Hi. Our plastering and screeding customers are tired of mixing bagged dry mortar drum by drum. I want a wheeled site machine that takes bags and mains water and delivers ready mortar without a break, at least 80 litres a minute, with grain up to 16 mm. It fills a 550 mm high barrow or the hopper of a separate pump; there it must stop itself when the hopper is full, at a level you can set over 250 mm. I'd like 100 litres of powder on board. Nobody should lift a bag above 1.35 m, and lower is better.

It has to pass an 850 mm opening, fit a 3 m van floor and stay under 320 kg. Sites give us 400 V from a five-pin 32 A socket, and their generators won't start more than a 9 kW motor. Water comes at 2.5 to 6 bar through a coupling with 40 mm claws. It works outdoors in the wet, from 2 to 45 °C, and stands through frosty nights. The wet side gets stripped and washed every evening without tools. One person must reach the drive's shaft seals without lifting gear. Hands must stay out of moving parts (ISO 13857), and it mustn't run while open. Stones will jam it: I want a factor of two against yield at full motor torque.

We'd build 300 a year at about €4,500 each in parts and labour. We're an ordinary steel fabricator with cutting, forming, welding, machining and coating, and we have suppliers for castings, forgings, rubber, plastics, heat treatment, plating and standard components.

## Design

**Keeping the powder dry until the last moment**

The machine has two jobs that dislike each other: metering dry powder and working wet mortar. If water creeps back into the metering side, it sets there. So I want a dry zone, a short close-fitting passage and a wet zone, in that order.

I first consider standing the mixing tube upright under the hopper. The outlet has to clear a 550 mm barrow, so it sits at about 600 mm. Add 900 mm of mixing tube and over 400 mm of hopper, and bags go in at 1.9 m. The limit is 1.35 m, so everything lies in one horizontal line: motor, hopper, dosing tube, mixing tube, outlet. The shaft axis is 830 mm up, the outlet 615 mm.

Two motors would let me set dosing and mixing apart, but the second gear motor and its speed control work against the cost aim. One motor drives both. A single through shaft would be almost 1.9 m long and would drag the dry side out at every wash. I split it into a 745 mm dosing shaft and a mixing shaft of about 1.19 m, joined by an open claw just upstream of the water.

**Torque, and a screw on a long arm**

The generators allow 9 kW, so I take the standard 7.5 kW size. At 254 rpm that gives 7,500 / 26.6 = 282 N m. Eighty litres a minute is 0.315 l of wet mortar a turn. A 120 mm screw of 65 mm pitch on a 40 mm core displaces 0.61 l of powder a turn after its 4 mm flights are taken off, so it needn't run full.

The dosing shaft sits 67 mm deep in a hardened, ground dog on the gearbox shaft and stands out 678 mm without another bearing. A bearing in the dosing tube would sit in powder and block the way. The price is droop: 0.1 mm of play over 67 mm already gives 1 mm at the tip. I estimate 2 to 2.7 mm at the screw in all, still to be tested, against a running gap of 4.85 mm.

Each shaft is driven by a 12 mm spring pin lying in a slot. The pin's ends bear at about 25 mm radius, so each carries 282 / 0.05 = 5.6 kN, or about 80 MPa of shear in its slit tubular section. The pins also pass the conveying thrust back to the gearbox bearings.

**A mixing tube that sheds its own crust**

A steel mixing tube would need more than 16 mm round the paddles to let a stone pass, and mortar would set in that gap. I use a moulded natural-rubber tube, 198 mm in bore with a 10 mm wall. The paddles run 7 mm clear, and the rubber gives way to stones. Octagonal collars and ribs key it into a folded octagonal holder, which is cut away above and below so that the wall can flex. Water enters through a steel ring behind the rubber. The first paddles run 7 mm clear in there too, so a stone can wedge against steel: the three there must be cut back to under 83 mm radius.

Eighteen 8 mm paddles stand on a shaft built round a 60 x 4 mm tube. Three slant the other way to hold the mix back.

**Opening it every evening**

Two toggle latches with safety catches hold the outlet head. Once they are open and the probe's plug is unscrewed, the head pulls off, then the mixing shaft and the rubber tube follow, all by hand. Undoing one swing-bolt nut lets the holder turn aside on two upright pins, so the dosing tube's mouth can be scraped.

The gear motor weighs 80 kg, so nobody should have to carry it. With the dosing shaft out, the whole drive swings a quarter turn on its own hinge and lays open the dog and the front of the seal housing. Two seals with grease between them guard the gearbox, and anything that passes drains out below.

A magnetic switch between holder and head drops the control relay, and only the start button brings the machine back. The level probe drops just the motor contactor, so the machine resumes by itself when the pump's hopper empties. The probe hangs on a 16 mm rod with 283 mm of travel.

**Hopper, grille and stand**

The grille has 40 mm square openings, 268 mm above the blades' sweep; ISO 13857 asks for 200 mm. A toothed bar on it splits the bags. Two bent loops of 32 x 3 mm tube carry the machine on skids in front, with 400 mm wheels under the motor end, where the weight is.

**What 300 a year pays for**

Pressed or cast housings would need tools that 300 a year hardly repay. Hopper, pedestal, holder and hood are laser cut, folded and welded, with bend radii of at least one sheet thickness. Flanges, lugs and paddles are laser cut. Loops are bent at 65 mm, about two diameters. Shafts, dog, head ring and seal housing are turned, with fits that belong together cut in one chucking where possible. The rubber tube earns a mould, because nothing else gives its shape; it has no undercuts, and its length seals nothing. Most weldments are powder coated with fits and threads masked; the shafts are painted and the probe's arm is zinc-plated.

I buy the gear motor, wheels, end bearing, latches, seals, probe, switchgear and water fittings.

**Putting it together**

Weld and coat the stand with its hopper, the drive plate, dosing tube, holder, head and shafts. Fit wheels and swing bolts. Build the seal housing, motor and dog onto the drive plate and hang it on its hinge. Bolt on the dosing tube, push the dosing shaft through it and secure it with its cross bolt. Pin on the holder, then insert rubber tube and mixing shaft and latch the head. Probe, grille, water line and control box come last, followed by earth, leak and rotation tests.

**Check against the brief**

- Output, 80 l/min: the screw has the volume; its real filling is to be tested.
- Grain, 16 mm: met at the openings, 40 mm in the grille and, once narrowed, 30 mm at the outlet. Bridging there, and coarse grains nipping at the screw's edge, are to be tested.
- Powder, 100 l: missed. It holds 2.3 + 26.7 + 40.5 + 11.5 + 5.1 = 86 l under the grille and 91 l to the rim. Rim and grille must go up by 45 mm, which adds 19 l; shafts and blades take up about 1 l of it.
- Bag height: met, 1,204 mm over the teeth, 1,249 mm with the higher rim.
- Barrow: met at the outlet, with 65 mm to spare. The probe's flexible end hangs to 537 mm even at its highest, so a barrow's rim can brush it; its mount must let it rise over 13 mm higher.
- Width and length: met, 753 mm over the axle caps and 2,630 mm with the probe mount.
- Mass: I estimate 255 to 280 kg, to be weighed. Tipping with the drive or tube swung out is also to be tested.
- Supply: met, 7.5 kW through a five-pin 32 A inlet.
- Water: the coupling fits, and the lowest rating I specify is 10 bar; solenoid valve, tap, pressure switch, couplings and pipe fittings still need one. At 25 l/min the narrowest bore drawn, 10.5 mm, sees 4.8 m/s, or 0.12 bar of velocity head; total loss at 2.5 bar is to be tested. The flow meter ends at 1,500 l/h, so very thirsty mortars run off its scale; I must ask the buyer whether he uses any, and if so fit a larger meter.
- Washing without tools: met for head, mixing shaft and rubber tube. The inlet ring is washed in place, and scraping the dosing mouth takes a spanner. The holder's swing bolt needs a hand nut, whose grip is to be tested.
- Seals without lifting gear: missed. The hinge opens the way to the housing's front, but both seals are pressed in from the motor's side, so changing them means taking 80 kg off. The housing must take them from the front, over the dog.
- Hands: the paddles are about 210 mm from the outlet guard, measured round the tube's lip. The splash disc's smooth rim is only 124 mm away; it shears against nothing, but misses the 200 mm that such openings need. They must shrink to 30 mm square, where ISO 13857 asks for 120 mm; mortar may bridge them sooner. Missed at the end bearing, where 33 mm of turning shaft stand uncovered in front of it and 12 mm behind it. Both lengths need a fixed cover, and the bush a grease nipple on its block, because the cover shuts in the one in the shaft's end.
- Running while open: met for the head. Missed for holder, drive and grille, which have no switch of their own: a head put back on a swung-out holder would let the motor start. All three need one, in series with the head's.
- Factor of two: met in twist alone, with 34 MPa in the 35 mm gearbox shaft, about double at its keyway, against 175 MPa in shear, and 80 MPa in pins that bear over 500; missed at a paddle. A stone taking all the torque at one tip puts 3.07 kN on a 62 mm lever. On the slanted 48 x 8 mm root that is 229 + 49 = 278 MPa, a factor of 1.3 in S355, and a wedging stone can push harder. The hopper's loosening blades are worse: 4.55 kN on a 42 mm lever and a 40 x 8 mm root make 276 + 71 = 347 MPa, a factor of 1.0. Both must be 12 mm thick and of wear plate that yields at 900 MPa. Even a stone bearing square on a loosening blade's slanted face, with 4.55 / sin 38° = 7.39 kN, then makes 7,390 x 42 / 960 = 323 MPa, a factor of 2.8; the root welds are to be checked. As drawn, a paddle may bend, and a hard jam can press the screw against its tube. Before it leans there, 4.55 kN on the farthest blade, 316 mm out of the dog, makes 230 MPa in the dosing shaft, a factor of 1.5, and over 500 MPa in the gearbox's 35 mm shaft, more than C45 bears. The first needs weldable steel that yields at 500 MPa, the second a thicker size. The 4 mm flights, with a stone caught at the tube's edge, are still to be worked out. A stalling motor gives two to three times its rated torque, so all these sums must be repeated with its maker's figure.
- Level range: met, 283 mm.
- Weather: a drain cock empties the line behind the solenoid valve and the tap drains the pipe ahead of it. The strainer cup hangs lower than the tap's branch, so it stays full and can freeze; it needs its own drain cock, pointing outwards because the stand's leg passes 20 mm below, and emptying it against frost is to be tested; sealing in the wet and the temperature range are to be tested.
- Cost: not costed. One fixed-speed motor, tool-free sheet work and bought components serve it. Grille and screw are plain steel for the same reason, and will wear; their life is to be tested, and parts and labour must be costed against €4,500 before release.

I have yet to draw these changes into the model that follows, and won't release it without all of them.

design.py (build123d, millimetres) builds the pieces and their assembly, and ends with product, the parts list, where each made piece names the folder of its shop programs. Its other words: bodies: what moves as one, the first standing still; joins: how the copies of a body hold; joints: a tree, each at 0 in the pose drawn; after: joints that move first; holds_by: the pair that keeps a setting, or hand, or load; stops: copies that meet at the end of a range; followers: pushed along until they touch; cables: drawn only; order: each copy with the way it comes from, and how far; show: about six seconds of the product at work; comes_out: pulls right out; pushed: stays until it is moved on; slings: cloth or cord fast to two bodies; in_place: wound, tied or threaded where it sits; carries: the load of its use; yearly: how many are made in a year; spec: the ratings, loads, sizes and flows of such a product. Part 1 of 3:

FILE: design.py
"""Horizontal continuous mortar mixer, 90 l/min. The shafts run along x, the motor stands at +x."""
from math import atan2, cos, degrees, radians, sin, sqrt, tan

from build123d import *


AXIS_Z = 830  # shafts above the floor; heights in hopper, tube and head count from here
SHEET, PLATE, THICK = 3, 8, 12
GASKET, GASKET_GAP = 12, PLATE  # closed-cell foam rings, free and squeezed
G12, G12_PITCH, G14, G14_PITCH = 20.955, 1.814, 13.157, 1.337  # pipe threads G1/2 and G1/4, ISO 228

# Stand
TUBE_D, TUBE_WALL, TUBE_R = 32, 3, 65
TOP_Y, TOP_Z, SKID_Y, TAIL_Y = 153.5, 575, 316, 250
LOOP = [(340, TOP_Y, TOP_Z), (480, TAIL_Y, 400), (500, TAIL_Y, 258), (-415, SKID_Y, -12.6), (-362, SKID_Y, 223), (-280, TOP_Y, TOP_Z)]
SEAM = 1  # weld gap where a bent loop closes
BRACE_Z, BRACE_D, BRACE_WALL = 380, 30, 2.5
AXLE_X, AXLE_D, AXLE_L = 455, 25, 742
WHEEL_D, WHEEL_W, RIM_D, HUB_Y, HUB_L = 400, 60, 320, 292, 70
PEDESTAL_X, PEDESTAL_Y, PEDESTAL_TOP, PEDESTAL_T = 240, 151.5, -6, 4
PEDESTAL_FOOT = TOP_Z + TUBE_D / 2 - AXIS_Z
WINDOW, WINDOW_Z = (280, 108), -120
BOX_BOLTS = (336, 154)
GLAND_HOLE, END_GLANDS = 20.4, [(100, -205), (100, -165)]  # M20 glands that guard and grip the two cables to the mixing tube

# Hopper: inner faces
TROUGH_R, SLOPE, HOPPER_T = 85, 32, 4
KINK_Z, FLARE_Z, LIP_Z, RIM_Z, RIM_Y = 140, 288, 318, 342, 313
FRONT_X, FRONT_FLARE_X, FRONT_RIM_X, REAR_X, REAR_RIM_X = 265, 322, 366, 290, 318
TROUGH_Z = -TROUGH_R * sin(radians(SLOPE))  # where the round trough runs into the flat sides
SIDE = [((TROUGH_R + z * sin(radians(SLOPE))) / cos(radians(SLOPE)), z) for z in (TROUGH_Z, KINK_Z, FLARE_Z)] + [(RIM_Y, LIP_Z), (RIM_Y, RIM_Z)]
FRONT = [(FRONT_X, TROUGH_Z), (FRONT_X, KINK_Z), (FRONT_FLARE_X, FLARE_Z), (FRONT_RIM_X, LIP_Z), (FRONT_RIM_X, RIM_Z)]
REAR = [(REAR_X, TROUGH_Z), (REAR_X, FLARE_Z), (REAR_RIM_X, LIP_Z), (REAR_RIM_X, RIM_Z)]
PORT_D, SPIGOT_D, GASKET_D, GASKET_BORE = 139, 138, 164, 135  # opening in both end walls, what stands in it
GRILLE_X, GRILLE_Z, GRILLE_T = (REAR_RIM_X - FRONT_RIM_X) / 2, 330, 6
GRILLE_L, GRILLE_W, MESH, MESH_BAR, MESH_COUNT = 676, 618, 50, 10, (13, 11)  # ISO 13857: openings of 40, over 200 from the blades
LEDGE_W, LEDGE_HOLES = 30, [(50, 0), (-50, 0)]  # two holes, so that the ledge fits either way round
GRILLE_SCREW = (LEDGE_HOLES[0][0], RIM_Y - LEDGE_W / 2)
TEETH, TOOTH_PITCH, TOOTH_H, OPENER_H, OPENER_T, OPENER_BEVEL = 19, 26, 12, 38, 4, 15
SWING_Y, SWING_L, LUG_W, LUG_T, LUG_GAP, EAR_Y, EAR_H = 168, 55, 27, 6, 15, 186, 25
PIVOT_D, PIVOT_HOLE = 12, 12.4  # clevis pins ISO 2341

# Drive
MOTOR_PLATE_X = REAR_X + HOPPER_T + PLATE
HOUSING_T = 34
MOTOR_X = MOTOR_PLATE_X + THICK + HOUSING_T  # face of the gearbox flange
MOTOR_FLANGE_D, MOTOR_PCD, REGISTER_D, REGISTER_L = 200, 165, 130, 4  # IEC 60072 flange FF165
DRIVE_D, DRIVE_L, KEY_W, KEY_H, KEY_L, KEY_SEAT, KEYWAY = 35, 70, 10, 8, 50, 5, 3.3  # key DIN 6885
SEAL_D, GREASE_SEAL_D, SEAL_W, SPIGOT_L, SEAL_LIP = 90, 100, 10, 24, 5
LEAK_ROOM, DRAIN_Z, NIPPLE_Z, CHAMBER_D, MOTOR_TAP = 10, 6.5, 24, 94, 22  # from the gearbox flange
HOUSING_SCREW_STEPS, COUNTERBORE_D, COUNTERBORE_L = (64, 152), 18, 14  # four M10 screws under the gearbox flange, DIN 974
DOG_D, DOG_L, DOG_HUB, DOG_SLOT, DOG_BOLT, DOG_SEAT = 70, 160, 72, 36, 52, 67
KNUCKLE_X, KNUCKLE_Y, KNUCKLE_Z = MOTOR_PLATE_X + (THICK - PLATE) / 2, EAR_Y + 20, (-125, 36)  # the drive's hinge
GUARD_X, GUARD_Y, GUARD_H, GUARD_Z, GUARD_BAR, GUARD_T, GUARD_R = 890, 135, 335, 13, 30, 5, 15
ARM_W, ARM_Z = 40, -30

# Dosing: 0.61 l a turn when full, 0.35 l of wet mortar
CORE_D, PILOT_D, CORE_REAR, CORE_FRONT = 40, 39.9, MOTOR_X - DOG_L + DOG_SEAT, -490
SCREW_D, SCREW_PITCH, FLIGHT_T, FLIGHTS, SCREW_X = 120, 65, 4, 8, -422
BLADE_R, BLADE_W, BLADE_ROOT, BLADES, BLADE_X, BLADE_STEP = 62, 56, 40, 7, -128, 45  # they pass the barrel
NOSE_D, NOSE_L, SLOT_W, PIN_D, PIN_L = 16, 22, 12.5, 12, 60
BARREL_D, BARREL_WALL, FLANGE_T = 139.7, 5, 10
DOSING_FLANGE_X = -FRONT_X - HOPPER_T - PLATE - FLANGE_T
HANDLE_D, HANDLE_W, HANDLE_R, HANDLE_SIDE = 10, 110, 15, [(105, 0), (138, 0), (192, 37)]  # it leans out, 30 clear of the hopper
HINGE_PLATE_X, HINGE_PLATE_Y, HINGE_PLATE_Z, HINGE_FOLD = -420, (-150, 98), (-152, 122), 44
HINGE_REACH, HINGE_Y, BLOCK_L, BLOCK_W, BLOCK_H = 35, 120, 50, 35, 26

# Mixing tube and head
RUBBER_D, RUBBER_BORE = 218, 198  # bore
COLLAR_AF, RUBBER_REAR, SHOULDER_X, SPOUT_D, SPOUT_X = 220, -538, -1365, 210, -1436
INLET_RING_D, INLET_RING_L, SOCKET_D, SOCKET_L = 204, 134, 202, 38  # the rubber is stretched 32 deep over the ring
HEAD_RING_D, HEAD_RING_BORE = 221, 211
FLAT = 111  # axis to the inner faces of the octagon
CORNER = FLAT * tan(radians(22.5))
HOLDER_REAR, HOLDER_FRONT, CUTOUT, RAIL_LIP = HINGE_PLATE_X - GASKET_GAP - PLATE, -1400, (-1270, -587), 35
INLET_X, BOSS_D, BOSS_H, STEM_D, STEM_HOLE, WATER_BORE = -515, 50, 14, 27.8, 28, 12
NOZZLE_HEX, NOZZLE_HEX_H, NOZZLE_TAIL, RELIEF = 27, 10, 11, 4  # thread relief
SHAFT_D, SHAFT_WALL, SHAFT_REAR, SHAFT_FRONT, SEAT_D, SEAT_L = 60, 4, -500, -1490, 53.5, 25
CLAW_X, CLAW_BORE, CLAW_DEPTH, CLAW_SLOT, CLAW_SLOT_W, CLAW_LEAD = -432, 42, 60, 30, 14, 8
JOURNAL_L, JOURNAL_D, JOURNAL_RUN, GREASE_L = 157, 39.9, 83, 52
PADDLE_R, PADDLE_W, PADDLE_ROOT, PADDLES, PADDLE_X, PADDLE_STEP, PADDLE_ANGLE = 92, 80, 48, 18, -472, 49, 38
BACK_PADDLES = (7, 11, 15)  # these slant the other way and hold the mix back
DISC_X, DISC_D, DISC_T = -1514, 170, 4
HEAD_X, HEAD_T, HEAD_WALL_X = -1530, 5, -1425
CHUTE_Y, CHUTE_Z, OUTLET_Z = 137, -118, -215
HOOD = [(CHUTE_Y, OUTLET_Z), (CHUTE_Y, CHUTE_Z), (FLAT, -CORNER - 12), (FLAT, CORNER), (CORNER, FLAT)]
BAR, BAR_GAP, BAR_GAP_L, BAR_GAPS, BAR_FLANGE, BAR_BOLTS = 6, 38, 40, 6, 46, [(-80, 34), (80, 34)]  # outlet guard
GRIP_Y, GRIP_Z, GRIP_W, GRIP_POST, GRIP_R = 54, 178, 30, 14, 10
BEARING_X, BEARING_H, BEARING_BOLTS, SHELF_L, SHELF_W = -1568, 49.2, 84, 64, 138  # centre height of a size 208 block, ISO 3228
LATCH_X, LATCH_OUT, LATCH_THROW, LATCH_PAST, LATCH_L, LATCH_W, HOOK_X = -1360, 20, 65, 4, 200, 42, -108
CATCH, KEEPER_T = (94, 22), 4  # the safety catch's pivot in the lever
SENSOR, SENSOR_STUDS, SENSOR_X = (26, 36, 13), [(0, -11), (0, 11)], (HOLDER_FRONT + 15, HOLDER_FRONT - 15)  # guard switch and its magnet

# Level probe
POST_D, POST_H, STUD_L, ARM_L = 32, 30, 25, 100
ROD_D, ROD_L, ROD_Z, CLAMP_D, CLAMP_BAR = 16, 656, 558, 36, 20
COLLAR_H, COLLAR_BORE, GUIDE_D, GUIDE_L = 20, ROD_D + 0.5, 22, 2 * ROD_D  # the collar's two short necks
PROBE_REACH, PROBE_ANGLE, PROBE_NECK, HOLDER_Z = 112, 56, 50, 720

# Water and electrics
WATER_Y, WATER_Z, VALVE_X, METER_X, METER_Z, METER_L = 235, 580, -270, -215, 655, 300  # valves and flow meter
BRACKET_T, METER_SCREW_Z, BRACKET_EARTH = 4, 930, (-160, 500)
BOX_L, BOX_H, BOX_D, BOX_T, BOX_LIP, END_LIP = 380, 204, 130, 2, 26, 14
LID_SCREWS, LID_GASKET, LID_GAP = [(x, z) for x in (-160, 0, 160) for z in (-88, 88)], 6, 4
SWITCH_X, BUTTON_X, PLUG_X, PLUG_SCREWS, STOP, FLUSH = -25, -88, 120, (60, 60), (-145, 40), (-145, -40)
RAIL_STUDS, SUPPLY_X, TIMER_X, PHASE_X = [(-165, 0), (165, 0)], -110, -56, -34
PROTECTOR_X, STARTER_X, TERMINAL_X = 40, 88, 124
GLANDS, GLAND_Y = (-115, -75, -35, 5, STARTER_X), 55
COCK_L, COCK_THREAD, COCK_BORE, COCK_BALL, COCK_STEM, COCK_H = 33, 9, 8, 11.2, 5, 27  # frost drain
CLIP_X, CLIP_BORE, CLIP_D, CLIP_W, CLIP_LEGS, CLIP_REACH = (-650, -850, -1050), 12, 17.6, 15, 2, 15  # cable clips on the far rail
CABLE_BEND = 3.5  # radius of a bend, in cable diameters
BOX_EARTH, LID_EARTH, BOND_X = (145, -45), (40, -55), -160

ON_Z = (Align.CENTER, Align.CENTER, Align.MIN)
CUT = Mode.SUBTRACT
X, Y, Z = Vector(1, 0, 0), Vector(0, 1, 0), Vector(0, 0, 1)


def both(half):
    """An outline from its right half."""
    return [*half, *[(-u, v) for u, v in reversed(half)]]


def grid(steps, x=0):
    return [(x + i * steps[0] / 2, j * steps[1] / 2) for i in (-1, 1) for j in (-1, 1)]


def reach(wall, z):
    """How far out a wall's profile stands at height z."""
    (u0, z0), (u1, z1) = next((pair for pair in zip(wall, wall[1:]) if z <= pair[1][1]), wall[-2:])
    return u0 + (u1 - u0) * (z - z0) / (z1 - z0)


def drill(plane, d, *places):
    """Through holes, square to the plane."""
    with Locations(plane), Locations(*places):
        Cylinder(d / 2, 2000, mode=CUT)


def plate(outline, t, r=0, holes=()):
    """A flat piece on z = 0, with corner radius r and round holes (d, x, y)."""
    with BuildPart() as p:
        with BuildSketch() as s:
            Polygon(*outline, align=None)
            if r:
                fillet(s.vertices(), r)
            for d, *at in holes:
                with Locations(tuple(at)):
                    Circle(d / 2, mode=CUT)
        extrude(amount=t, dir=Z)
    return p.part


def ring(d, bore, length):
    with BuildPart() as p:
        with BuildSketch():
            Circle(d / 2)
            if bore:
                Circle(bore / 2, mode=CUT)
        extrude(amount=length)
    return p.part


def turned(*profile):
    """A round piece about z from (diameter, z) points."""
    with BuildPart() as p:
        with BuildSketch(Plane.XZ):
            Polygon(*[(d / 2, z) for d, z in profile], align=None)
        revolve(axis=Axis.Z)
    return p.part


def hexagon(flats, z, h):
    with BuildPart() as p:
        with BuildSketch(Plane.XY.offset(z)):
            RegularPolygon(flats / 2, 6, major_radius=False)
        extrude(amount=h)
    return p.part


def folded(profile, t, ends, radii=None):
    """Sheet with bends along x. profile: (y, z) corners of one face, the metal on its right; ends(z): its two edges in x."""
    corners = [Vector(0, *c) for c in profile]
    ways = [(b - a).normalized() for a, b in zip(corners, corners[1:])]
    start = corners[0]
    with BuildPart() as p:
        for k, (corner, way, on) in enumerate(zip(corners[1:], ways, ways[1:] + ways[-1:]), 1):
            turn = round(degrees(atan2(way.cross(on).X, way.dot(on))), 6)
            r = (radii or {}).get(k, t if t < 4 else 1.25 * t) + (t if turn < 0 else 0)
            back = r * tan(radians(abs(turn) / 2))
            end, after = corner - way * back, corner + on * back
            (a0, a1), (b0, b1), (c0, c1) = ends(start.Z), ends(end.Z), ends(after.Z)
            face = Plane(start, X, X.cross(way))
            with BuildSketch(face):
                Polygon((a0, 0), (a1, 0), (b1, (end - start).length), (b0, (end - start).length), align=None)
            extrude(amount=-t)
            if turn:
                with BuildSketch(Plane(end, X, way)), Locations((max(b0, c0), 0)):
                    Rectangle(min(b1, c1) - max(b0, c0), t, align=Align.MIN)
                side = 1 if turn > 0 else -1
                revolve(axis=Axis(end + face.z_dir * r * side, X * side), revolution_arc=abs(turn))
            start = after
    return p.part


def bent(path, r, d, bore=0):
    """Round rod or tube along a path with bends of radius r."""
    with BuildPart() as p:
        with BuildLine() as line:
            FilletPolyline(*path, radius=r)
        with BuildSketch(Plane(path[0], z_dir=Vector(path[1]) - Vector(path[0]))):
            Circle(d / 2)
            if bore:
                Circle(bore / 2, mode=CUT)
        sweep(path=line.line)
    return p.part


# ---------------------------------------------------------------- stand
def loop_path(side):
    return [(x, side * y, z) for x, y, z in [(SEAM / 2, TOP_Y, TOP_Z), *LOOP, (-SEAM / 2, TOP_Y, TOP_Z)]]


def make_near_loop():
    return bent(loop_path(-1), TUBE_R, TUBE_D, TUBE_D - 2 * TUBE_WALL)


def make_far_loop():
    return bent(loop_path(1), TUBE_R, TUBE_D, TUBE_D - 2 * TUBE_WALL)


LEG = (Vector(LOOP[5]) - Vector(LOOP[4])).normalized()
BRACE_END = Vector(LOOP[4]) + LEG * ((BRACE_Z - LOOP[4][2]) / LEG.Z)
COPE = degrees(atan2(-LEG.Y, sqrt(1 - LEG.Y**2)))  # the legs lean in by this much


def make_brace():
    with BuildPart() as p:
        add(Plane.YZ.offset(-BRACE_END.Y) * ring(BRACE_D, BRACE_D - 2 * BRACE_WALL, 2 * BRACE_END.Y))
        for side in (-1, 1):  # notched to sit on the legs
            with Locations(Location((side * BRACE_END.Y, 0, 0), (0, -side * COPE, 0))):
                Cylinder(TUBE_D / 2, 200, mode=CUT)
    return p.part


def make_axle():
    return turned((0, 0), (AXLE_D - 2, 0), (AXLE_D, 1), (AXLE_D, AXLE_L - 1), (AXLE_D - 2, AXLE_L), (0, AXLE_L))


def make_axle_lug():
    (x0, _, z0), (x1, _, z1) = LOOP[3], LOOP[2]
    rise = (z1 - z0) / (x1 - x0)
    under = z1 + rise * (AXLE_X - x1) - TUBE_D / 2 * sqrt(1 + rise**2) - WHEEL_D / 2  # skid's underside over the axle
    return plate([(-75, under - 75 * rise), (-75, -8), (-15, -24), (24, -24), (24, under + 24 * rise)], PLATE, 3, [(AXLE_D + 0.3, 0, 0)])


SPACER_L = HUB_Y - TAIL_Y - PLATE - 2


def make_axle_spacer():
    return ring(TUBE_D, TUBE_D - 2 * TUBE_WALL, SPACER_L)


def make_pedestal_side():
    """Its ledge stands square on the hopper's side."""
    ledge = PEDESTAL_Y * cos(radians(SLOPE)) - PEDESTAL_TOP * sin(radians(SLOPE)) - TROUGH_R - HOPPER_T
    tip = (PEDESTAL_Y - ledge * cos(radians(SLOPE)), PEDESTAL_TOP + ledge * sin(radians(SLOPE)))
    with BuildPart() as p:
        add(folded([(PEDESTAL_Y, PEDESTAL_FOOT), (PEDESTAL_Y, PEDESTAL_TOP), tip], PEDESTAL_T, lambda z: (-PEDESTAL_X, PEDESTAL_X)))
        with BuildSketch(Plane.XZ), Locations((0, WINDOW_Z)):
            RectangleRounded(*WINDOW, 18)
            with GridLocations(*BOX_BOLTS, 2, 2):
                Circle(3.5)
        extrude(amount=-2 * PEDESTAL_Y, mode=CUT)
    return p.part


def make_pedestal_end():
    """One blank serves both ends; the front one takes the glands."""
    return plate(both([(PEDESTAL_Y, PEDESTAL_FOOT), (PEDESTAL_Y, -18), (145, -18), (40, -122)]), SHEET, 0, [(GLAND_HOLE, *at) for at in END_GLANDS])


# ---------------------------------------------------------------- hopper
def make_hopper_trough():
    """Both sides and the round bottom, from one sheet; its ends lap the end walls' edges."""
    profile = [*[(-y, z) for y, z in SIDE[:0:-1]], (0, -TROUGH_R / sin(radians(SLOPE))), *SIDE[1:]]
    return folded(profile, HOPPER_T, lambda z: (-reach(FRONT, z) - HOPPER_T, reach(REAR, z) + HOPPER_T), {4: TROUGH_R})


def end_wall(profile):
    half = lambda z: reach(SIDE, z if z < profile[1][1] else z - HOPPER_T / 2)  # where it leans, its square edge needs room
    with BuildPart() as p:
        add(folded(profile, HOPPER_T, lambda z: (-half(z), half(z))))
        with BuildSketch(Plane.XZ.offset(-profile[0][0])):
            Circle(TROUGH_R)
        extrude(amount=-HOPPER_T)
        drill(Plane.XZ, PORT_D, (0, 0))
    return p.part


def make_hopper_front():
    return end_wall(FRONT)


def make_hopper_rear():
    return end_wall(REAR)


def ears(top):
    return both([(70, -top), (EAR_Y, -EAR_H), (EAR_Y, EAR_H), (70, top)])


def hinged(top):
    """The same, with a tall far edge for the drive's hinge"""
    low, high = KNUCKLE_Z[0] - 10, KNUCKLE_Z[1] + 2 * THICK + 10
    return [(EAR_Y, low), (EAR_Y, high), *ears(top)[3:]]


def eared(outline, t, bore):
    """A flange with a slot at each side for a swing bolt."""
    with BuildPart() as p:
        add(plate(outline, t, 8, [(bore, 0, 0)]))
        with BuildSketch(), Locations((SWING_Y + 20, 0), (-SWING_Y - 20, 0)):
            SlotCenterToCenter(42, 14)
        extrude(amount=t, mode=CUT)
    return p.part


def make_hopper_flange():
    """The gasket lies in its bore, so that the flanges close metal to metal, with the lugs right behind the nuts"""
    return eared(ears(112), PLATE, GASKET_D + 2)


def make_drive_flange():
    return eared(hinged(112), PLATE, GASKET_D + 2)


def make_drive_knuckle():
    """Two on the hopper and two on the motor plate; its nose stops the drive at a quarter turn"""
    foot = MOTOR_PLATE_X - PLATE - KNUCKLE_X
    return plate([(-32, -65), (foot, -65), (foot, -16), (8, -16), (16, -8), (16, -foot), (30, -foot), (30, 24), (-12, 24), (-32, -10)], THICK, 2, [(PIVOT_HOLE, 0, 0)])


def make_swing_lug():
    with BuildPart() as p:
        with BuildSketch():
            Rectangle(LUG_W, 46, align=(Align.CENTER, Align.MAX))
            Circle(LUG_W / 2)
            Circle(PIVOT_HOLE / 2, mode=CUT)
        extrude(amount=LUG_T)
    return p.part


def make_grille_ledge():
    with BuildPart() as p:
        Box(GRILLE_L, LEDGE_W, PLATE, align=ON_Z)
        drill(Plane.XY, 8, *LEDGE_HOLES)  # M8
    return p.part


def make_grille():
    """Cut from one plate, not welded from rods"""
    with BuildPart() as p:
        with BuildSketch():
            RectangleRounded(GRILLE_L, GRILLE_W, 8)
            with GridLocations(MESH, MESH, *MESH_COUNT):
                Rectangle(MESH - MESH_BAR, MESH - MESH_BAR, mode=CUT)
            with Locations(GRILLE_SCREW, (GRILLE_SCREW[0], -GRILLE_SCREW[1])):
                Circle(5, mode=CUT)
        extrude(amount=GRILLE_T)
    return p.part


def make_bag_opener():
    half = TEETH * TOOTH_PITCH / 2
    saw = [(half - k * TOOTH_PITCH / 2, OPENER_H - (0 if k % 2 else TOOTH_H)) for k in range(1, 2 * TEETH)]
    with BuildPart() as p:
        add(plate([(-half - 25, 0), (half + 25, 0), *saw], OPENER_T))
        with BuildSketch(Plane.YZ):  # the teeth are ground to an edge
            Polygon((OPENER_H + 2, 0), (OPENER_H + 2, 20 * tan(radians(OPENER_BEVEL))), (OPENER_H - 18, 20 * tan(radians(OPENER_BEVEL))), align=None)
        extrude(amount=2 * half, both=True, mode=CUT)
    return p.part


# ---------------------------------------------------------------- drive
MOTOR_BOLTS = [(at.position.X, at.position.Y) for at in PolarLocations(MOTOR_PCD / 2, 4, 45)]
HOUSING_SCREWS = grid(HOUSING_SCREW_STEPS)

def make_motor_plate():
    with BuildPart() as p:
        add(eared(hinged(130), THICK, SPIGOT_D + 0.3))
        drill(Plane.XY, 10, *HOUSING_SCREWS)  # M10
    return p.part


def make_guard_arm():
    with BuildPart() as p:
        Box(GUARD_X - MOTOR_PLATE_X - THICK, GUARD_T, ARM_W, align=(Align.MIN, Align.CENTER, Align.CENTER))
    return p.part


GUARD_PATH = [(u, v, 0) for u, v in both([(SEAM / 2, -(GUARD_H - GUARD_T) / 2), (GUARD_Y - GUARD_T / 2, -(GUARD_H - GUARD_T) / 2), (GUARD_Y - GUARD_T / 2, (GUARD_H - GUARD_T) / 2)])]


def make_guard_hoop():
    with BuildPart() as p:
        with BuildLine() as line:
            FilletPolyline(*GUARD_PATH, radius=GUARD_R)
        with BuildSketch(Plane(GUARD_PATH[0], Y, X)):
            Rectangle(GUARD_T, GUARD_BAR)
        sweep(path=line.line)
    return p.part


HOUSING_L = HOUSING_T + SPIGOT_L
SEAL_Z = HOUSING_L - SEAL_LIP - SEAL_W
HOUSING_BORE = [(REGISTER_D + 0.04, 0), (REGISTER_D + 0.04, LEAK_ROOM), (GREASE_SEAL_D + 1, LEAK_ROOM), (GREASE_SEAL_D, LEAK_ROOM + 1), (GREASE_SEAL_D, LEAK_ROOM + SEAL_W),
                (CHAMBER_D, LEAK_ROOM + SEAL_W), (CHAMBER_D, SEAL_Z - 5), (SEAL_D, SEAL_Z - 1), (SEAL_D, SEAL_Z + SEAL_W), (DOG_D + 2, SEAL_Z + SEAL_W), (DOG_D + 2, HOUSING_L)]


def make_seal_housing():
    """Screwed to the motor plate, it centres the gearbox in the hopper's port. Grease between its two seals purges the gap round the dog; what leaks back drains below"""
    with BuildPart() as p:
        add(turned((MOTOR_FLANGE_D, 0), (MOTOR_FLANGE_D, HOUSING_T), (SPIGOT_D, HOUSING_T), (SPIGOT_D, HOUSING_L - 2), (SPIGOT_D - 4, HOUSING_L), *HOUSING_BORE[::-1]))
        drill(Plane.XY, 8.5, *MOTOR_BOLTS)
        with Locations(*MOTOR_BOLTS):
            Cylinder(5, MOTOR_TAP, align=ON_Z, mode=CUT)  # M10
        with Locations(Rot(180, 0, 0)), Locations(*HOUSING_SCREWS):
            CounterBoreHole(5.5, COUNTERBORE_D / 2, COUNTERBORE_L)
        for side, z, d, depth in ((-1, DRAIN_Z, 5, 60), (1, NIPPLE_Z, 7, 60), (1, NIPPLE_Z, 8, 10)):  # drain, grease passage, M8 x 1
            with Locations(Plane((0, side * MOTOR_FLANGE_D / 2, z), z_dir=-Y * side)):
                Cylinder(d / 2, depth, align=ON_Z, mode=CUT)
    return p.part


def make_drive_dog():
    """Keyed to the gearbox shaft; its bore holds the dosing shaft in line, and its slot drives that shaft's pin"""
    with BuildPart() as p:
        add(turned((DRIVE_D + 2, 0), (DOG_D - 4, 0), (DOG_D, 5), (DOG_D, DOG_L - 2), (DOG_D - 4, DOG_L), (CORE_D + 6, DOG_L), (CORE_D, DOG_L - 3), (CORE_D, DOG_HUB),
                   (DRIVE_D + 0.02, DOG_HUB), (DRIVE_D + 0.02, 1)))
        Box(DRIVE_D / 2 + KEYWAY, KEY_W, DOG_HUB, align=(Align.MIN, Align.CENTER, Align.MIN), mode=CUT)
        with Locations((0, 0, DOG_L - DOG_SLOT)):
            Box(2 * DOG_D, SLOT_W, DOG_SLOT, align=ON_Z, mode=CUT)
        drill(Plane.XZ, 10.5, (0, DOG_L - DOG_BOLT))
    return p.part


def make_dog_washer():
    """Holds the dog on the shaft's end"""
    return ring(CORE_D - 0.5, 13, LUG_T)


# ---------------------------------------------------------------- shafts
CORE_L, PILOT_L = CORE_REAR - CORE_FRONT, DOG_SEAT + 5
PIN_X = [MOTOR_X - DOG_L + DOG_SLOT - PIN_D / 2, CLAW_X - CLAW_SLOT + PIN_D / 2]  # each pin lies on its slot's floor and passes the thrust on


def make_dosing_core():
    """Stands out from the dog, so that the screw runs clear of its barrel; its pointed nose finds the mixing shaft's claw."""
    with BuildPart() as p:
        add(turned((0, 0), (PILOT_D - 4, 0), (PILOT_D, 2), (PILOT_D, PILOT_L), (CORE_D, PILOT_L), (CORE_D, CORE_L - NOSE_L), (NOSE_D, CORE_L), (0, CORE_L)))
        drill(Plane.YZ, PIN_D, *[(0, CORE_REAR - x) for x in PIN_X])
        drill(Plane.XZ, 12, (0, DOG_SEAT - DOG_BOLT))
    return p.part


def flight(r0, r1, below, above, angle):
    """A right-handed helical band about z; below and above are in flight thicknesses."""
    thick = lambda r: FLIGHT_T * sqrt(1 + (SCREW_PITCH / 6.283 / r) ** 2)
    with BuildPart() as p:
        with BuildLine() as line:
            Helix(SCREW_PITCH, SCREW_PITCH * angle / 360, r1)
        with BuildSketch(Plane.XZ):
            Polygon((r0, below * thick(r0)), (r1, below * thick(r1)), (r1, above * thick(r1)), (r0, above * thick(r0)), align=None)
        sweep(path=line.line, is_frenet=True)
    return p.part


def make_screw_flight():
    return flight(CORE_D / 2 + 0.2, SCREW_D / 2, -0.5, 0.5, 179.5)


def vane(root, tip, width, foot):
    """A blade that stands slanted on a round shaft of radius root, and sweeps the radius tip."""
    across, slant = cos(radians(PADDLE_ANGLE)), PLATE / 2 * sin(radians(PADDLE_ANGLE))
    edge, heel = sqrt(tip**2 - (width / 2 * across + slant) ** 2), sqrt(root**2 - (foot / 2 * across - slant) ** 2) + 0.6
    with BuildPart() as p:
        with BuildSketch():
            with BuildLine():
                ThreePointArc((-foot / 2, heel), (0, root + 0.25), (foot / 2, heel))
                Polyline((foot / 2, heel), (width / 2, edge - 18), (width / 2, edge))
                ThreePointArc((width / 2, edge), (0, tip), (-width / 2, edge))
                Polyline((-width / 2, edge), (-width / 2, edge - 18), (-foot / 2, heel))
            make_face()
        extrude(amount=PLATE / 2, both=True)
    return p.part


def make_loosening_blade():
    return vane(CORE_D / 2, BLADE_R, BLADE_W, BLADE_ROOT)


def make_paddle():
    return vane(SHAFT_D / 2, PADDLE_R, PADDLE_W, PADDLE_ROOT)


SHAFT_L, PLUG_D = SHAFT_REAR - SHAFT_FRONT, SEAT_D - 0.1
STUB_L = CLAW_X - SHAFT_REAR + SEAT_L - 1


def make_mixing_core():
    """Both ends are bored for their plugs."""
    end = [(SHAFT_D - 2 * SHAFT_WALL, SEAT_L), (SEAT_D, SEAT_L), (SEAT_D, 0), (SHAFT_D, 0)]
    return turned(*end, *[(d, SHAFT_L - z) for d, z in end[::-1]])


def make_drive_stub():
    """An open claw that lies loose on the dosing shaft's nose, upstream of the water, and passes no bending."""
    floor = STUB_L - CLAW_DEPTH
    with BuildPart() as p:
        add(turned((0, 0), (PLUG_D - 2, 0), (PLUG_D, 1), (PLUG_D, SEAT_L - 1), (SHAFT_D, SEAT_L - 1), (SHAFT_D, STUB_L), (CLAW_BORE + 6, STUB_L), (CLAW_BORE, STUB_L - 3),
                   (CLAW_BORE, floor), (0, floor)))
        with BuildSketch(Plane.YZ), Locations((0, STUB_L)):
            Polygon(*both([(CLAW_SLOT_W / 2, -CLAW_SLOT), (CLAW_SLOT_W / 2, -CLAW_LEAD), (CLAW_SLOT_W / 2 + CLAW_LEAD, 0)]), align=None)
        extrude(amount=SHAFT_D, both=True, mode=CUT)
    return p.part


def make_journal():
    """Grease goes in at its end and out under the bush; its shoulder stops the shaft from running forward, with end play for the welded lengths."""
    with BuildPart() as p:
        add(turned((0, 0), (PLUG_D, 0), (PLUG_D, JOURNAL_L - JOURNAL_RUN), (JOURNAL_D, JOURNAL_L - JOURNAL_RUN), (JOURNAL_D, JOURNAL_L - 2), (JOURNAL_D - 4, JOURNAL_L),
                   (8, JOURNAL_L), (8, JOURNAL_L - 10), (7, JOURNAL_L - 10), (7, JOURNAL_L - GREASE_L - 6), (0, JOURNAL_L - GREASE_L - 8.1)))  # M8 x 1
        drill(Plane.YZ, 4, (0, JOURNAL_L - GREASE_L))
    return p.part


def make_splash_disc():
    return ring(DISC_D, SEAT_D + 0.3, DISC_T)


# ---------------------------------------------------------------- dosing tube and holder
BARREL_L = -FRONT_X - HINGE_PLATE_X + GASKET_GAP - 2  # both ends stand out and carry a gasket
BARREL_SEATS = -FRONT_X - DOSING_FLANGE_X, PLATE + GASKET_GAP - 2  # turned true for the flange and the hinge plate


def make_dosing_barrel():
    bore, rear, front = BARREL_D - 2 * BARREL_WALL, BARREL_SEATS[0], BARREL_L - BARREL_SEATS[1]
    return turned((bore, 0), (SPIGOT_D - 2, 0), (SPIGOT_D, 1), (SPIGOT_D, rear), (BARREL_D, rear), (BARREL_D, front), (SPIGOT_D, front), (SPIGOT_D, BARREL_L - 1), (SPIGOT_D - 2, BARREL_L), (bore, BARREL_L))


def make_dosing_flange():
    return eared(both([(70, -118), (EAR_Y, -EAR_H), (EAR_Y, EAR_H), (70, 135)]), FLANGE_T, SPIGOT_D + 0.3)


HANDLE_PATH = [(u, z, -out) for u, (z, out) in both([(HANDLE_W / 2, point) for point in HANDLE_SIDE])]


def make_flange_handle():
    return bent(HANDLE_PATH, HANDLE_R, HANDLE_D)


def make_hinge_plate():
    with BuildPart() as p:
        add(folded([(HINGE_PLATE_Y[0], -HINGE_FOLD), *[(y, 0) for y in HINGE_PLATE_Y]], PLATE, lambda z: HINGE_PLATE_Z))
        drill(Plane.XY, SPIGOT_D + 0.3, (0, 0))
    return p.part


def make_hinge_block():
    with BuildPart() as p:
        Box(BLOCK_L, BLOCK_W, BLOCK_H, align=(Align.MAX, Align.CENTER, Align.MAX))
        drill(Plane.XY, PIVOT_HOLE, (-HINGE_REACH, 0))
    return p.part


def make_hinge_yoke():
    """Its outer corner meets the hinge plate when the tube has swung aside."""
    hole = HINGE_REACH - GASKET_GAP - PLATE
    return plate([(45, 0), (45, 20), (-20, 50), (-HINGE_Y - 25, hole + 19), (-HINGE_Y - 37, hole + 6), (-HINGE_Y - 12, 0)], PLATE, 6, [(PIVOT_HOLE, -HINGE_Y, hole)])


TUBE_FLANGE = [(-HINGE_Y, -50), (-42, -128), (HINGE_PLATE_Y[1], -128), (EAR_Y, -EAR_H), (EAR_Y, EAR_H), (HINGE_PLATE_Y[1], 128), (-42, 128), (-HINGE_Y, 50)]


def make_holder_seat():
    """Lies round the gasket; a swing bolt at its far ear draws the holder onto it"""
    return eared(TUBE_FLANGE, GASKET_GAP, GASKET_D + 2)


def make_holder_flange():
    return eared(TUBE_FLANGE, PLATE, PORT_D)


def rail():
    """Half of the octagon, cut away above and below so that the rubber can flex."""
    with BuildPart() as p:
        add(folded([(0, -FLAT), (CORNER, -FLAT), (FLAT, -CORNER), (FLAT, CORNER), (CORNER, FLAT), (0, FLAT)], SHEET, lambda z: (HOLDER_FRONT, HOLDER_REAR)))
        for side in (-1, 1):
            with Locations(Rot(side * 45, 0, 0)), Locations((CUTOUT[0], 0, side * (RAIL_LIP - CORNER + FLAT))):
                Box(CUTOUT[1] - CUTOUT[0], 4 * FLAT, 2 * FLAT, align=(Align.MIN, Align.CENTER, Align.CENTER), mode=CUT)
    return p.part


INLET = Plane((INLET_X, 0, 0), X, (0, -1, 1))  # z points out through the upper near facet
SENSORS = [Plane((x, 0, 0), X, (0, 1, 1)).offset(FLAT) for x in SENSOR_X]  # on the upper far facet of rail and hood
CLIPS = [Plane((x, FLAT, 0), Z, Y) for x in CLIP_X]


def stud_holes(facet):
    with Locations(facet), Locations(*SENSOR_STUDS):
        Cylinder(2, SHEET, align=ON_Z, mode=CUT)


def make_far_rail():
    with BuildPart() as p:
        add(rail())
        stud_holes(SENSORS[0])
        with Locations(*CLIPS):
            Cylinder(3, SHEET, align=ON_Z, mode=CUT)
    return p.part


def make_near_rail():
    with BuildPart() as p:
        add(mirror(rail(), Plane.XZ, mode=Mode.PRIVATE))
        with Locations(INLET):
            Cylinder(STEM_HOLE / 2 + 1, 2 * FLAT, align=ON_Z, mode=CUT)
    return p.part


def make_inlet_ring():
    """Takes the water in behind the rubber, and keeps the rubber's collar pressed into the octagon"""
    with BuildPart() as p:
        add(Plane.YZ.offset(HOLDER_REAR - INLET_RING_L) * ring(INLET_RING_D, RUBBER_BORE, INLET_RING_L))
        with Locations(INLET):
            Cylinder(STEM_HOLE / 2, FLAT, align=ON_Z, mode=CUT)
    return p.part


def rubber_outside():
    """Round in the windows; an octagonal collar at each end and ribs under the rails take the mixing torque."""
    with BuildPart() as p:
        with BuildSketch(Plane.YZ.offset(SHOULDER_X)) as s:
            RegularPolygon(COLLAR_AF / 2, 8, major_radius=False, rotation=22.5)
            fillet(s.vertices(), 8)
        extrude(amount=RUBBER_REAR - SHOULDER_X)
        with BuildSketch(Plane.YZ.offset(CUTOUT[0])):
            Rectangle(RUBBER_D * cos(radians(45)), 3 * FLAT)
            Circle(RUBBER_D / 2, mode=CUT)
        extrude(amount=CUTOUT[1] - CUTOUT[0], mode=CUT)
        add(Plane.YZ * turned((0, SPOUT_X), (SPOUT_D - 6, SPOUT_X), (SPOUT_D, SPOUT_X + 6), (SPOUT_D, SHOULDER_X), (0, SHOULDER_X)))
    return p.part


def rubber_inside(past=0):
    """The bore, with a socket for the inlet ring; past: how far the mould's core stands out."""
    mouth, floor = RUBBER_REAR, RUBBER_REAR - SOCKET_L
    return Plane.YZ * turned((0, SPOUT_X - past), (RUBBER_BORE, SPOUT_X - past), (RUBBER_BORE, floor), (SOCKET_D, floor), (SOCKET_D, mouth - 6), (SOCKET_D + 7, mouth),
                             *[(SOCKET_D + 7, mouth + past)] * bool(past), (0, mouth + past))


def make_rubber_tube():
    """70 Shore A. It pulls out forward, and its spout ends free in the chute, so its length seals nothing."""
    with BuildPart() as p:
        add(rubber_outside())
        add(rubber_inside(), mode=CUT)
    return p.part


STEM_L = FLAT + SHEET - RUBBER_BORE / 2


def make_inlet_boss():
    """Its stem is welded into the inlet ring."""
    return turned((WATER_BORE, -STEM_L), (STEM_D, -STEM_L), (STEM_D, 0), (BOSS_D, 0), (BOSS_D, BOSS_H - 2), (BOSS_D - 4, BOSS_H), (G12, BOSS_H), (G12, 0),
                  (19.1, 0), (19.1, -4), (WATER_BORE, -6.1))


def make_latch_keeper():
    """The safety catch snaps under its nose"""
    return plate([(95, 0), (115, 0), (115, 3), (101, 11), (94, 11), (91, 8), (91, 7), (95, 7)], KEEPER_T)


def make_latch_lug():
    return plate([(-28, 0), (28, 0), (10, LATCH_OUT + 12), (-10, LATCH_OUT + 12)], LUG_T, 2, [(8.2, 0, LATCH_OUT)])


# ---------------------------------------------------------------- outlet head
def make_hood():
    taper = [(HEAD_WALL_X, OUTLET_Z), (HEAD_WALL_X, CHUTE_Z + 5), (HOLDER_FRONT, -CORNER - 20), (HOLDER_FRONT, FLAT + SHEET)]
    with BuildPart() as p:
        add(folded(both(HOOD), SHEET, lambda z: (HEAD_X, reach(taper, z))))
        stud_holes(SENSORS[1])
    return p.part


def make_head_plate():
    """Closes the hood; its top is folded back as a grip."""
    outline = both([(y + SHEET, z + SHEET * 0.4 * (z > OUTLET_Z)) for y, z in HOOD[:4]] + [(GRIP_Y, FLAT - 4)])
    with BuildPart() as p:
        add(folded([(0, FLAT - 4), (0, GRIP_Z - HEAD_T), (-GRIP_W + HEAD_T, GRIP_Z - HEAD_T)], HEAD_T, lambda z: (-GRIP_Y, GRIP_Y), {1: GRIP_R}))
        add(Plane.XZ.offset(-HEAD_T) * plate(outline, HEAD_T, 0, [(SEAT_D + 4.5, 0, 0)]))
        with Locations((0, 0, FLAT + 8)):
            Box(2 * (GRIP_Y - GRIP_POST), 2 * GRIP_R + 4, GRIP_Z, align=ON_Z, mode=CUT)
    return p.part


def make_head_wall():
    """Rear wall of the chute"""
    return plate(both(HOOD), HEAD_T, 4, [(HEAD_RING_BORE, 0, 0), *[(6.6, y, OUTLET_Z + z) for y, z in BAR_BOLTS]])


HEAD_RING_L = SHOULDER_X - HEAD_WALL_X


def make_head_ring():
    """Stands 35 deep in the holder's octagon and centres the head; its edge keeps the rubber in"""
    return turned((HEAD_RING_BORE, 0), (HEAD_RING_D, 0), (HEAD_RING_D, HEAD_RING_L - 6), (HEAD_RING_D - 4, HEAD_RING_L), (HEAD_RING_BORE + 2, HEAD_RING_L), (HEAD_RING_BORE, HEAD_RING_L - 2))


def make_outlet_guard():
    """Two rows of openings that pass the grain and keep a hand from the paddles, ISO 13857; screwed to the chute's rear wall"""
    half, front = (BAR_GAPS * (BAR_GAP + BAR) + BAR) / 2, HEAD_WALL_X - HEAD_T - HEAD_X - 2
    with BuildPart() as p:
        add(folded([(BAR, BAR_FLANGE), (BAR, BAR), (front, BAR)], BAR, lambda z: (-half, half)))
        with GridLocations(BAR_GAP + BAR, front / 2, BAR_GAPS, 2, align=(Align.CENTER, Align.MIN)):
            Box(BAR_GAP, BAR_GAP_L, BAR_FLANGE - 4, align=(Align.CENTER, Align.MIN, Align.CENTER), mode=CUT)
        drill(Plane.XZ, 6, *BAR_BOLTS)  # M6
    return p.part


def make_bearing_shelf():
    at = HEAD_X - HEAD_T - BEARING_X
    return plate(both([(SHELF_W / 2, 0), (SHELF_W / 2, SHELF_L)]), PLATE, 3, [(13.5, -BEARING_BOLTS / 2, at), (13.5, BEARING_BOLTS / 2, at)])


def make_latch_hook():
    """The latch's eye lies in the notch."""
    out = LATCH_OUT - LATCH_PAST
    with BuildPart() as p:
        add(plate([(-60, 0), (30, 0), (8, out + 8), (-3, out + 8), (-3, out - 4), (-24, 3), (-60, 3)], PLATE))
        drill(Plane.XY, 8.6, (-4.25, out))
    return p.part


# ---------------------------------------------------------------- probe mount
def make_probe_post():
    top = POST_H + STUD_L
    return turned((0, 0), (POST_D, 0), (POST_D, POST_H), (9.5, POST_H), (9.5, POST_H + RELIEF), (12, POST_H + RELIEF), (12, top - 1.25), (9.5, top), (0, top))  # M12


ARM_SCREWS, HOLDER_SCREWS = [(0, -X), (0, -Y)], [(0, (-X).rotate(Axis.Z, -PROBE_ANGLE)), (PROBE_REACH, -Y)]  # x and direction of each M6 wing screw


def wing_holes(screws):
    for x, way in screws:
        with Locations(Plane((x, 0, 0), z_dir=way)):
            Cylinder(3, 40, align=ON_Z, mode=CUT)


def make_probe_collar():
    """Welded to the arm; it guides the rod over two diameters."""
    half = [(COLLAR_BORE, GUIDE_L / 2), (GUIDE_D - 1, GUIDE_L / 2), (GUIDE_D, GUIDE_L / 2 - 0.5), (GUIDE_D, COLLAR_H / 2), (CLAMP_D - 2, COLLAR_H / 2), (CLAMP_D, COLLAR_H / 2 - 1)]
    with BuildPart() as p:
        add(turned(*half, *[(d, -z) for d, z in half[::-1]]))
        wing_holes(ARM_SCREWS)
    return p.part


def make_probe_arm():
    with BuildPart() as p:
        with BuildSketch() as s:
            Rectangle(ARM_L, CLAMP_BAR, align=(Align.MIN, Align.CENTER))
            Circle(CLAMP_D / 2, mode=CUT)
            fillet(s.vertices().group_by(Axis.X)[0], 1)
            with Locations((ARM_L, 0)):
                Circle(POST_D / 2)
                Circle(6.5, mode=CUT)
        extrude(amount=THICK / 2, both=True)
    return p.part

def make_probe_holder():
    """A bar with one eye for the rod and one for the probe's neck."""
    with BuildPart() as p:
        with BuildSketch():
            Rectangle(PROBE_REACH, CLAMP_BAR, align=(Align.MIN, Align.CENTER))
            for x, d, bore in ((0, CLAMP_D, ROD_D + 0.4), (PROBE_REACH, PROBE_NECK + 20, PROBE_NECK + 0.4)):
                with Locations((x, 0)):
                    Circle(d / 2)
                    Circle(bore / 2, mode=CUT)
        extrude(amount=THICK / 2, both=True)
        wing_holes(HOLDER_SCREWS)
    return p.part


def make_probe_rod():
    with BuildPart() as p:
        add(turned((0, 0), (ROD_D - 2, 0), (ROD_D, 1), (ROD_D, ROD_L - 1), (ROD_D - 2, ROD_L), (0, ROD_L)))
        drill(Plane.YZ, 5, (0, ROD_L - 10))
    return p.part


# ---------------------------------------------------------------- water brackets and control box
BRACKET_Z = TOP_Z - TUBE_D / 2  # welded under the far loop


def make_valve_bracket():
    with BuildPart() as p:
        add(folded([(TOP_Y - 10, BRACKET_Z), (WATER_Y + 40, BRACKET_Z), (WATER_Y + 40, 455)], BRACKET_T, lambda z: (VALVE_X - 25, VALVE_X + 140)))
        with BuildSketch(Plane.XY.offset(BRACKET_Z)):  # room for the loop's bend
            Polygon((VALVE_X - 25, 0), (VALVE_X + 45, 0), (VALVE_X + 45, TOP_Y + 30), (VALVE_X + 15, WATER_Y - 22), (VALVE_X - 25, WATER_Y - 22), align=None)
        extrude(amount=-BRACKET_T, mode=CUT)
        with BuildSketch(Plane.XZ):
            Polygon((VALVE_X - 25, 510), (VALVE_X - 25, 455), (VALVE_X + 55, 455), align=None)
        extrude(amount=-2 * WATER_Y, mode=CUT)
        drill(Plane.XY, 5.5, (VALVE_X - 13, WATER_Y), (VALVE_X + 13, WATER_Y))
        drill(Plane.XZ, 6, BRACKET_EARTH)
    return p.part


def make_meter_lug():
    z = METER_SCREW_Z - AXIS_Z
    foot = [(reach(SIDE, h) + HOPPER_T / cos(radians(SLOPE)), h) for h in (z + 22, z - 22)]
    return plate([*foot, (WATER_Y + 25, z - 22), (WATER_Y + 25, z + 22)], BRACKET_T, 0, [(5.5, WATER_Y, z)])


def make_box_body():
    """Back, top, bottom and two lips for the lid"""
    h = BOX_H / 2
    with BuildPart() as p:
        add(folded([(BOX_D, BOX_LIP - h), (BOX_D, -h), (0, -h), (0, h), (BOX_D, h), (BOX_D, h - BOX_LIP)], BOX_T, lambda z: (-BOX_L / 2, BOX_L / 2)))
        with BuildSketch(Plane.XZ):
            with Locations(*grid(BOX_BOLTS), *RAIL_STUDS, BOX_EARTH):
                Circle(3)
        extrude(amount=-BOX_T, mode=CUT)
        with BuildSketch(Plane.XZ.offset(-BOX_D)), Locations(*LID_SCREWS):
            Circle(3.55)
        extrude(amount=BOX_T, mode=CUT)
        with BuildSketch(Plane.XY.offset(-h)):
            with Locations(*[(x, GLAND_Y) for x in GLANDS]):
                Circle(GLAND_HOLE / 2)
            with Locations((BOND_X, GLAND_Y)):
                Circle(3)
        extrude(amount=BOX_T, mode=CUT)
    return p.part


def make_box_end():
    return plate(both([(BOX_D / 2, -BOX_H / 2), (BOX_D / 2, BOX_H / 2)]), BOX_T, 2 * BOX_T)


def make_box_lip():
    """Completes the gasket's seat at each end"""
    return plate(both([(END_LIP / 2, BOX_LIP - BOX_H / 2), (END_LIP / 2, BOX_H / 2 - BOX_LIP)]), BOX_T)


LID = both([(BOX_L / 2 + BOX_T, -BOX_H / 2), (BOX_L / 2 + BOX_T, BOX_H / 2)])
LID_OPENING = both([(BOX_L / 2 - END_LIP, BOX_LIP - BOX_H / 2), (BOX_L / 2 - END_LIP, BOX_H / 2 - BOX_LIP)])


def make_box_lid():
    with BuildPart() as p:
        add(plate(LID, BOX_T, 4, [(56, PLUG_X, 0), (6, *LID_EARTH), *[(5.5, *at) for at in LID_SCREWS + grid(PLUG_SCREWS, PLUG_X)]]))
        with BuildSketch(), Locations((SWITCH_X, 0), (BUTTON_X, 0), (PROTECTOR_X, 0), STOP, FLUSH):  # keyed 22 mm holes, IEC 60947-5-1
            Circle(11.2)
            Rectangle(3.2, 13, align=(Align.CENTER, Align.MIN))
        extrude(amount=BOX_T, mode=CUT)
    return p.part


def make_lid_gasket():
    with BuildPart() as p:
        add(plate(LID, LID_GASKET, 4, [(7, *at) for at in LID_SCREWS]))
        add(plate(LID_OPENING, LID_GASKET), mode=CUT)
    return p.part


def make_flange_gasket():
    """Stretched over its spigot, so that it stays there when the flange is opened."""
    return ring(GASKET_D, GASKET_BORE, GASKET)


# ---------------------------------------------------------------- bought parts
HEX = {4: (7, 2.8, 3.2, 1.8), 6: (10, 4, 5.2, 1.8), 8: (13, 5.3, 6.8, 2.7), 10: (16, 6.4, 8.4, 3), 12: (18, 7.5, 10.8, 3.6)}  # flats, head, nut, insert


def bolt(d, length):
    return hexagon(HEX[d][0], 0, HEX[d][1]) + Pos(Z * -length) * ring(d, 0, length)


def cap_screw(d, length):
    return turned((0, -length), (d, -length), (d, 0), (d + 6, 0), (d + 6, d), (d - 2, d), (d - 2, d / 2), (0, d / 2))


def lock_nut(d):
    flats, _, h, insert = HEX[d]
    return hexagon(flats, 0, h) + ring(0.9 * flats, 0, h + insert) - ring(d, 0, 20)


def pan_screw(length):
    return turned((0, -length), (5, -length), (5, 0), (9.5, 0), (9.5, 1.7), (5.7, 3.7), (0, 3.7))


CLEVIS = {12: (20, 4, 3.2, 5.5), 8: (14, 3, 2, 4.5)}  # head, its height, cross hole, from the hole to the end
SPLIT_PIN = {12: (2.8, 20, 5.6, 6.4, 3.2), 8: (1.75, 16, 3.5, 4, 2.5)}  # over both legs, short leg, the eye's width and height, long leg beyond the short one


def clevis_pin(d, length):
    head, h, hole, end = CLEVIS[d]
    with BuildPart() as p:
        add(turned((0, -length), (d - 2, -length), (d, 2 - length), (d, 0), (head, 0), (head, h - 1), (head - 2, h), (0, h)))
        drill(Plane.YZ, hole, (0, end - length))
    return p.part


def split_pin(d):
    """ISO 1234, as bent open in the clevis pin of that size."""
    wire, short, eye_w, eye_h, longer = SPLIT_PIN[d]
    gap, turn = 0.01 * wire, radians(60)
    r, h = (eye_w - wire) / 2 + gap, eye_h - eye_w / 2
    r_foot = (h * h + gap * gap - r * r) / (2 * (r - gap))
    x, z = (r_foot + gap) * r / (r_foot + r), r_foot * h / (r_foot + r)
    with BuildPart() as p:
        for side, length in ((1, short + longer), (-1, short)):
            with BuildSketch() as section:  # half-round wire
                Circle(wire / 2)
                with Locations((side * (gap - wire), 0)):
                    Rectangle(2 * wire, 2 * wire, mode=CUT)
            knee, tail = (side * (gap + wire - wire * cos(turn)), -d - wire * sin(turn)), length - d - wire * turn
            with BuildLine(Plane.XZ) as leg:
                Line((side * gap, 0), (side * gap, -d))
                TangentArc((side * gap, -d), knee, tangent=(0, -1))
                Line(knee, (knee[0] + side * tail * sin(turn), knee[1] - tail * cos(turn)))
            sweep(section.sketch, path=leg.line)
        with BuildLine(Plane.XZ) as line:
            foot = TangentArc((-gap, 0), (-x, z), tangent=(0, 1))
            eye = TangentArc((-x, z), (x, z), tangent=foot % 1)
            TangentArc((x, z), (gap, 0), tangent=eye % 1)
        sweep(section.sketch, path=line.line)
    return p.part


def cross_hole(d, length):
    """Where the split pin sits in its clevis pin."""
    return at((-d / 2, 0, CLEVIS[d][3] - length), -X, Y)


def make_swing_bolt():
    with BuildPart() as p:
        Cylinder(6, SWING_L, align=ON_Z)
        Cylinder(12.5, LUG_GAP - 1, rotation=(0, 90, 0))
        drill(Plane.YZ, 12.2, (0, 0))
    return p.part


def make_collar_nut():
    return hexagon(18, 0, 18) + ring(25, 0, 4) - ring(12, 0, 18)


def make_wing_screw():
    with BuildPart() as p:
        add(turned((0, -16), (6, -16), (6, 0), (13, 0), (11, 8), (0, 8)))
        for side in (-1, 1):
            with BuildSketch(Plane.XZ), Locations(Location((side * 9, 9.5), side * 45)):
                Ellipse(9, 5.5)
            extrude(amount=1.6, both=True)
    return p.part


def make_ring_nut():
    with BuildPart() as p:
        add(turned((0, 0), (30, 0), (30, 8), (22, 13), (0, 13)))
        with Locations((0, 0, 28)):
            Torus(21, 6, rotation=(90, 0, 0))
        Cylinder(6, 20, align=ON_Z, mode=CUT)
    return p.part


def make_linch_ring():
    return Location((0, 0, 3), (0, 0, 31)) * Rot(90, 0, 0) * Torus(17.5, 0.8)


def make_linch_pin():
    return turned((0, -25), (4.5, -23), (4.5, 13), (9, 13), (9, 23), (0, 23)) - make_linch_ring()


def make_wheel_disc():
    face = [(12.6, 35), (21, 35), (24, 17), (36, 10), (94, 10), (100, 14), (108, 14), (115, 5), (135, 5), (146, 21), (155, 23), (RIM_D / 2, 29)]
    with BuildPart() as p:
        with BuildSketch(Plane.XZ) as s:
            Polygon(*[(r, -z) for r, z in face], *face[::-1], align=None)
            fillet([v for v in s.vertices() if 20 < v.X < 158], 4)
        revolve(axis=Axis.Z)
        drill(Plane.XY, 10, (75, 75), (-75, -75))
    return p.part


def make_tyre():
    with BuildPart() as p:
        with BuildSketch(Plane.XZ) as s:
            with Locations((RIM_D / 2, 0)):
                Rectangle((WHEEL_D - RIM_D) / 2, WHEEL_W, align=(Align.MIN, Align.CENTER))
            fillet(s.vertices().group_by(Axis.X)[-1], 14)
            with Locations((WHEEL_D / 2, 0)), GridLocations(0, 9, 1, 4):
                Circle(1.5, mode=CUT)
        revolve(axis=Axis.Z)
    return p.part


def make_axle_cap():
    with BuildPart() as p:
        Cylinder(20, 13.5, align=ON_Z)
        fillet(p.edges().sort_by(Axis.Z)[-1], 9)
        Cylinder(AXLE_D / 2, 10, align=ON_Z, mode=CUT)
    return p.part
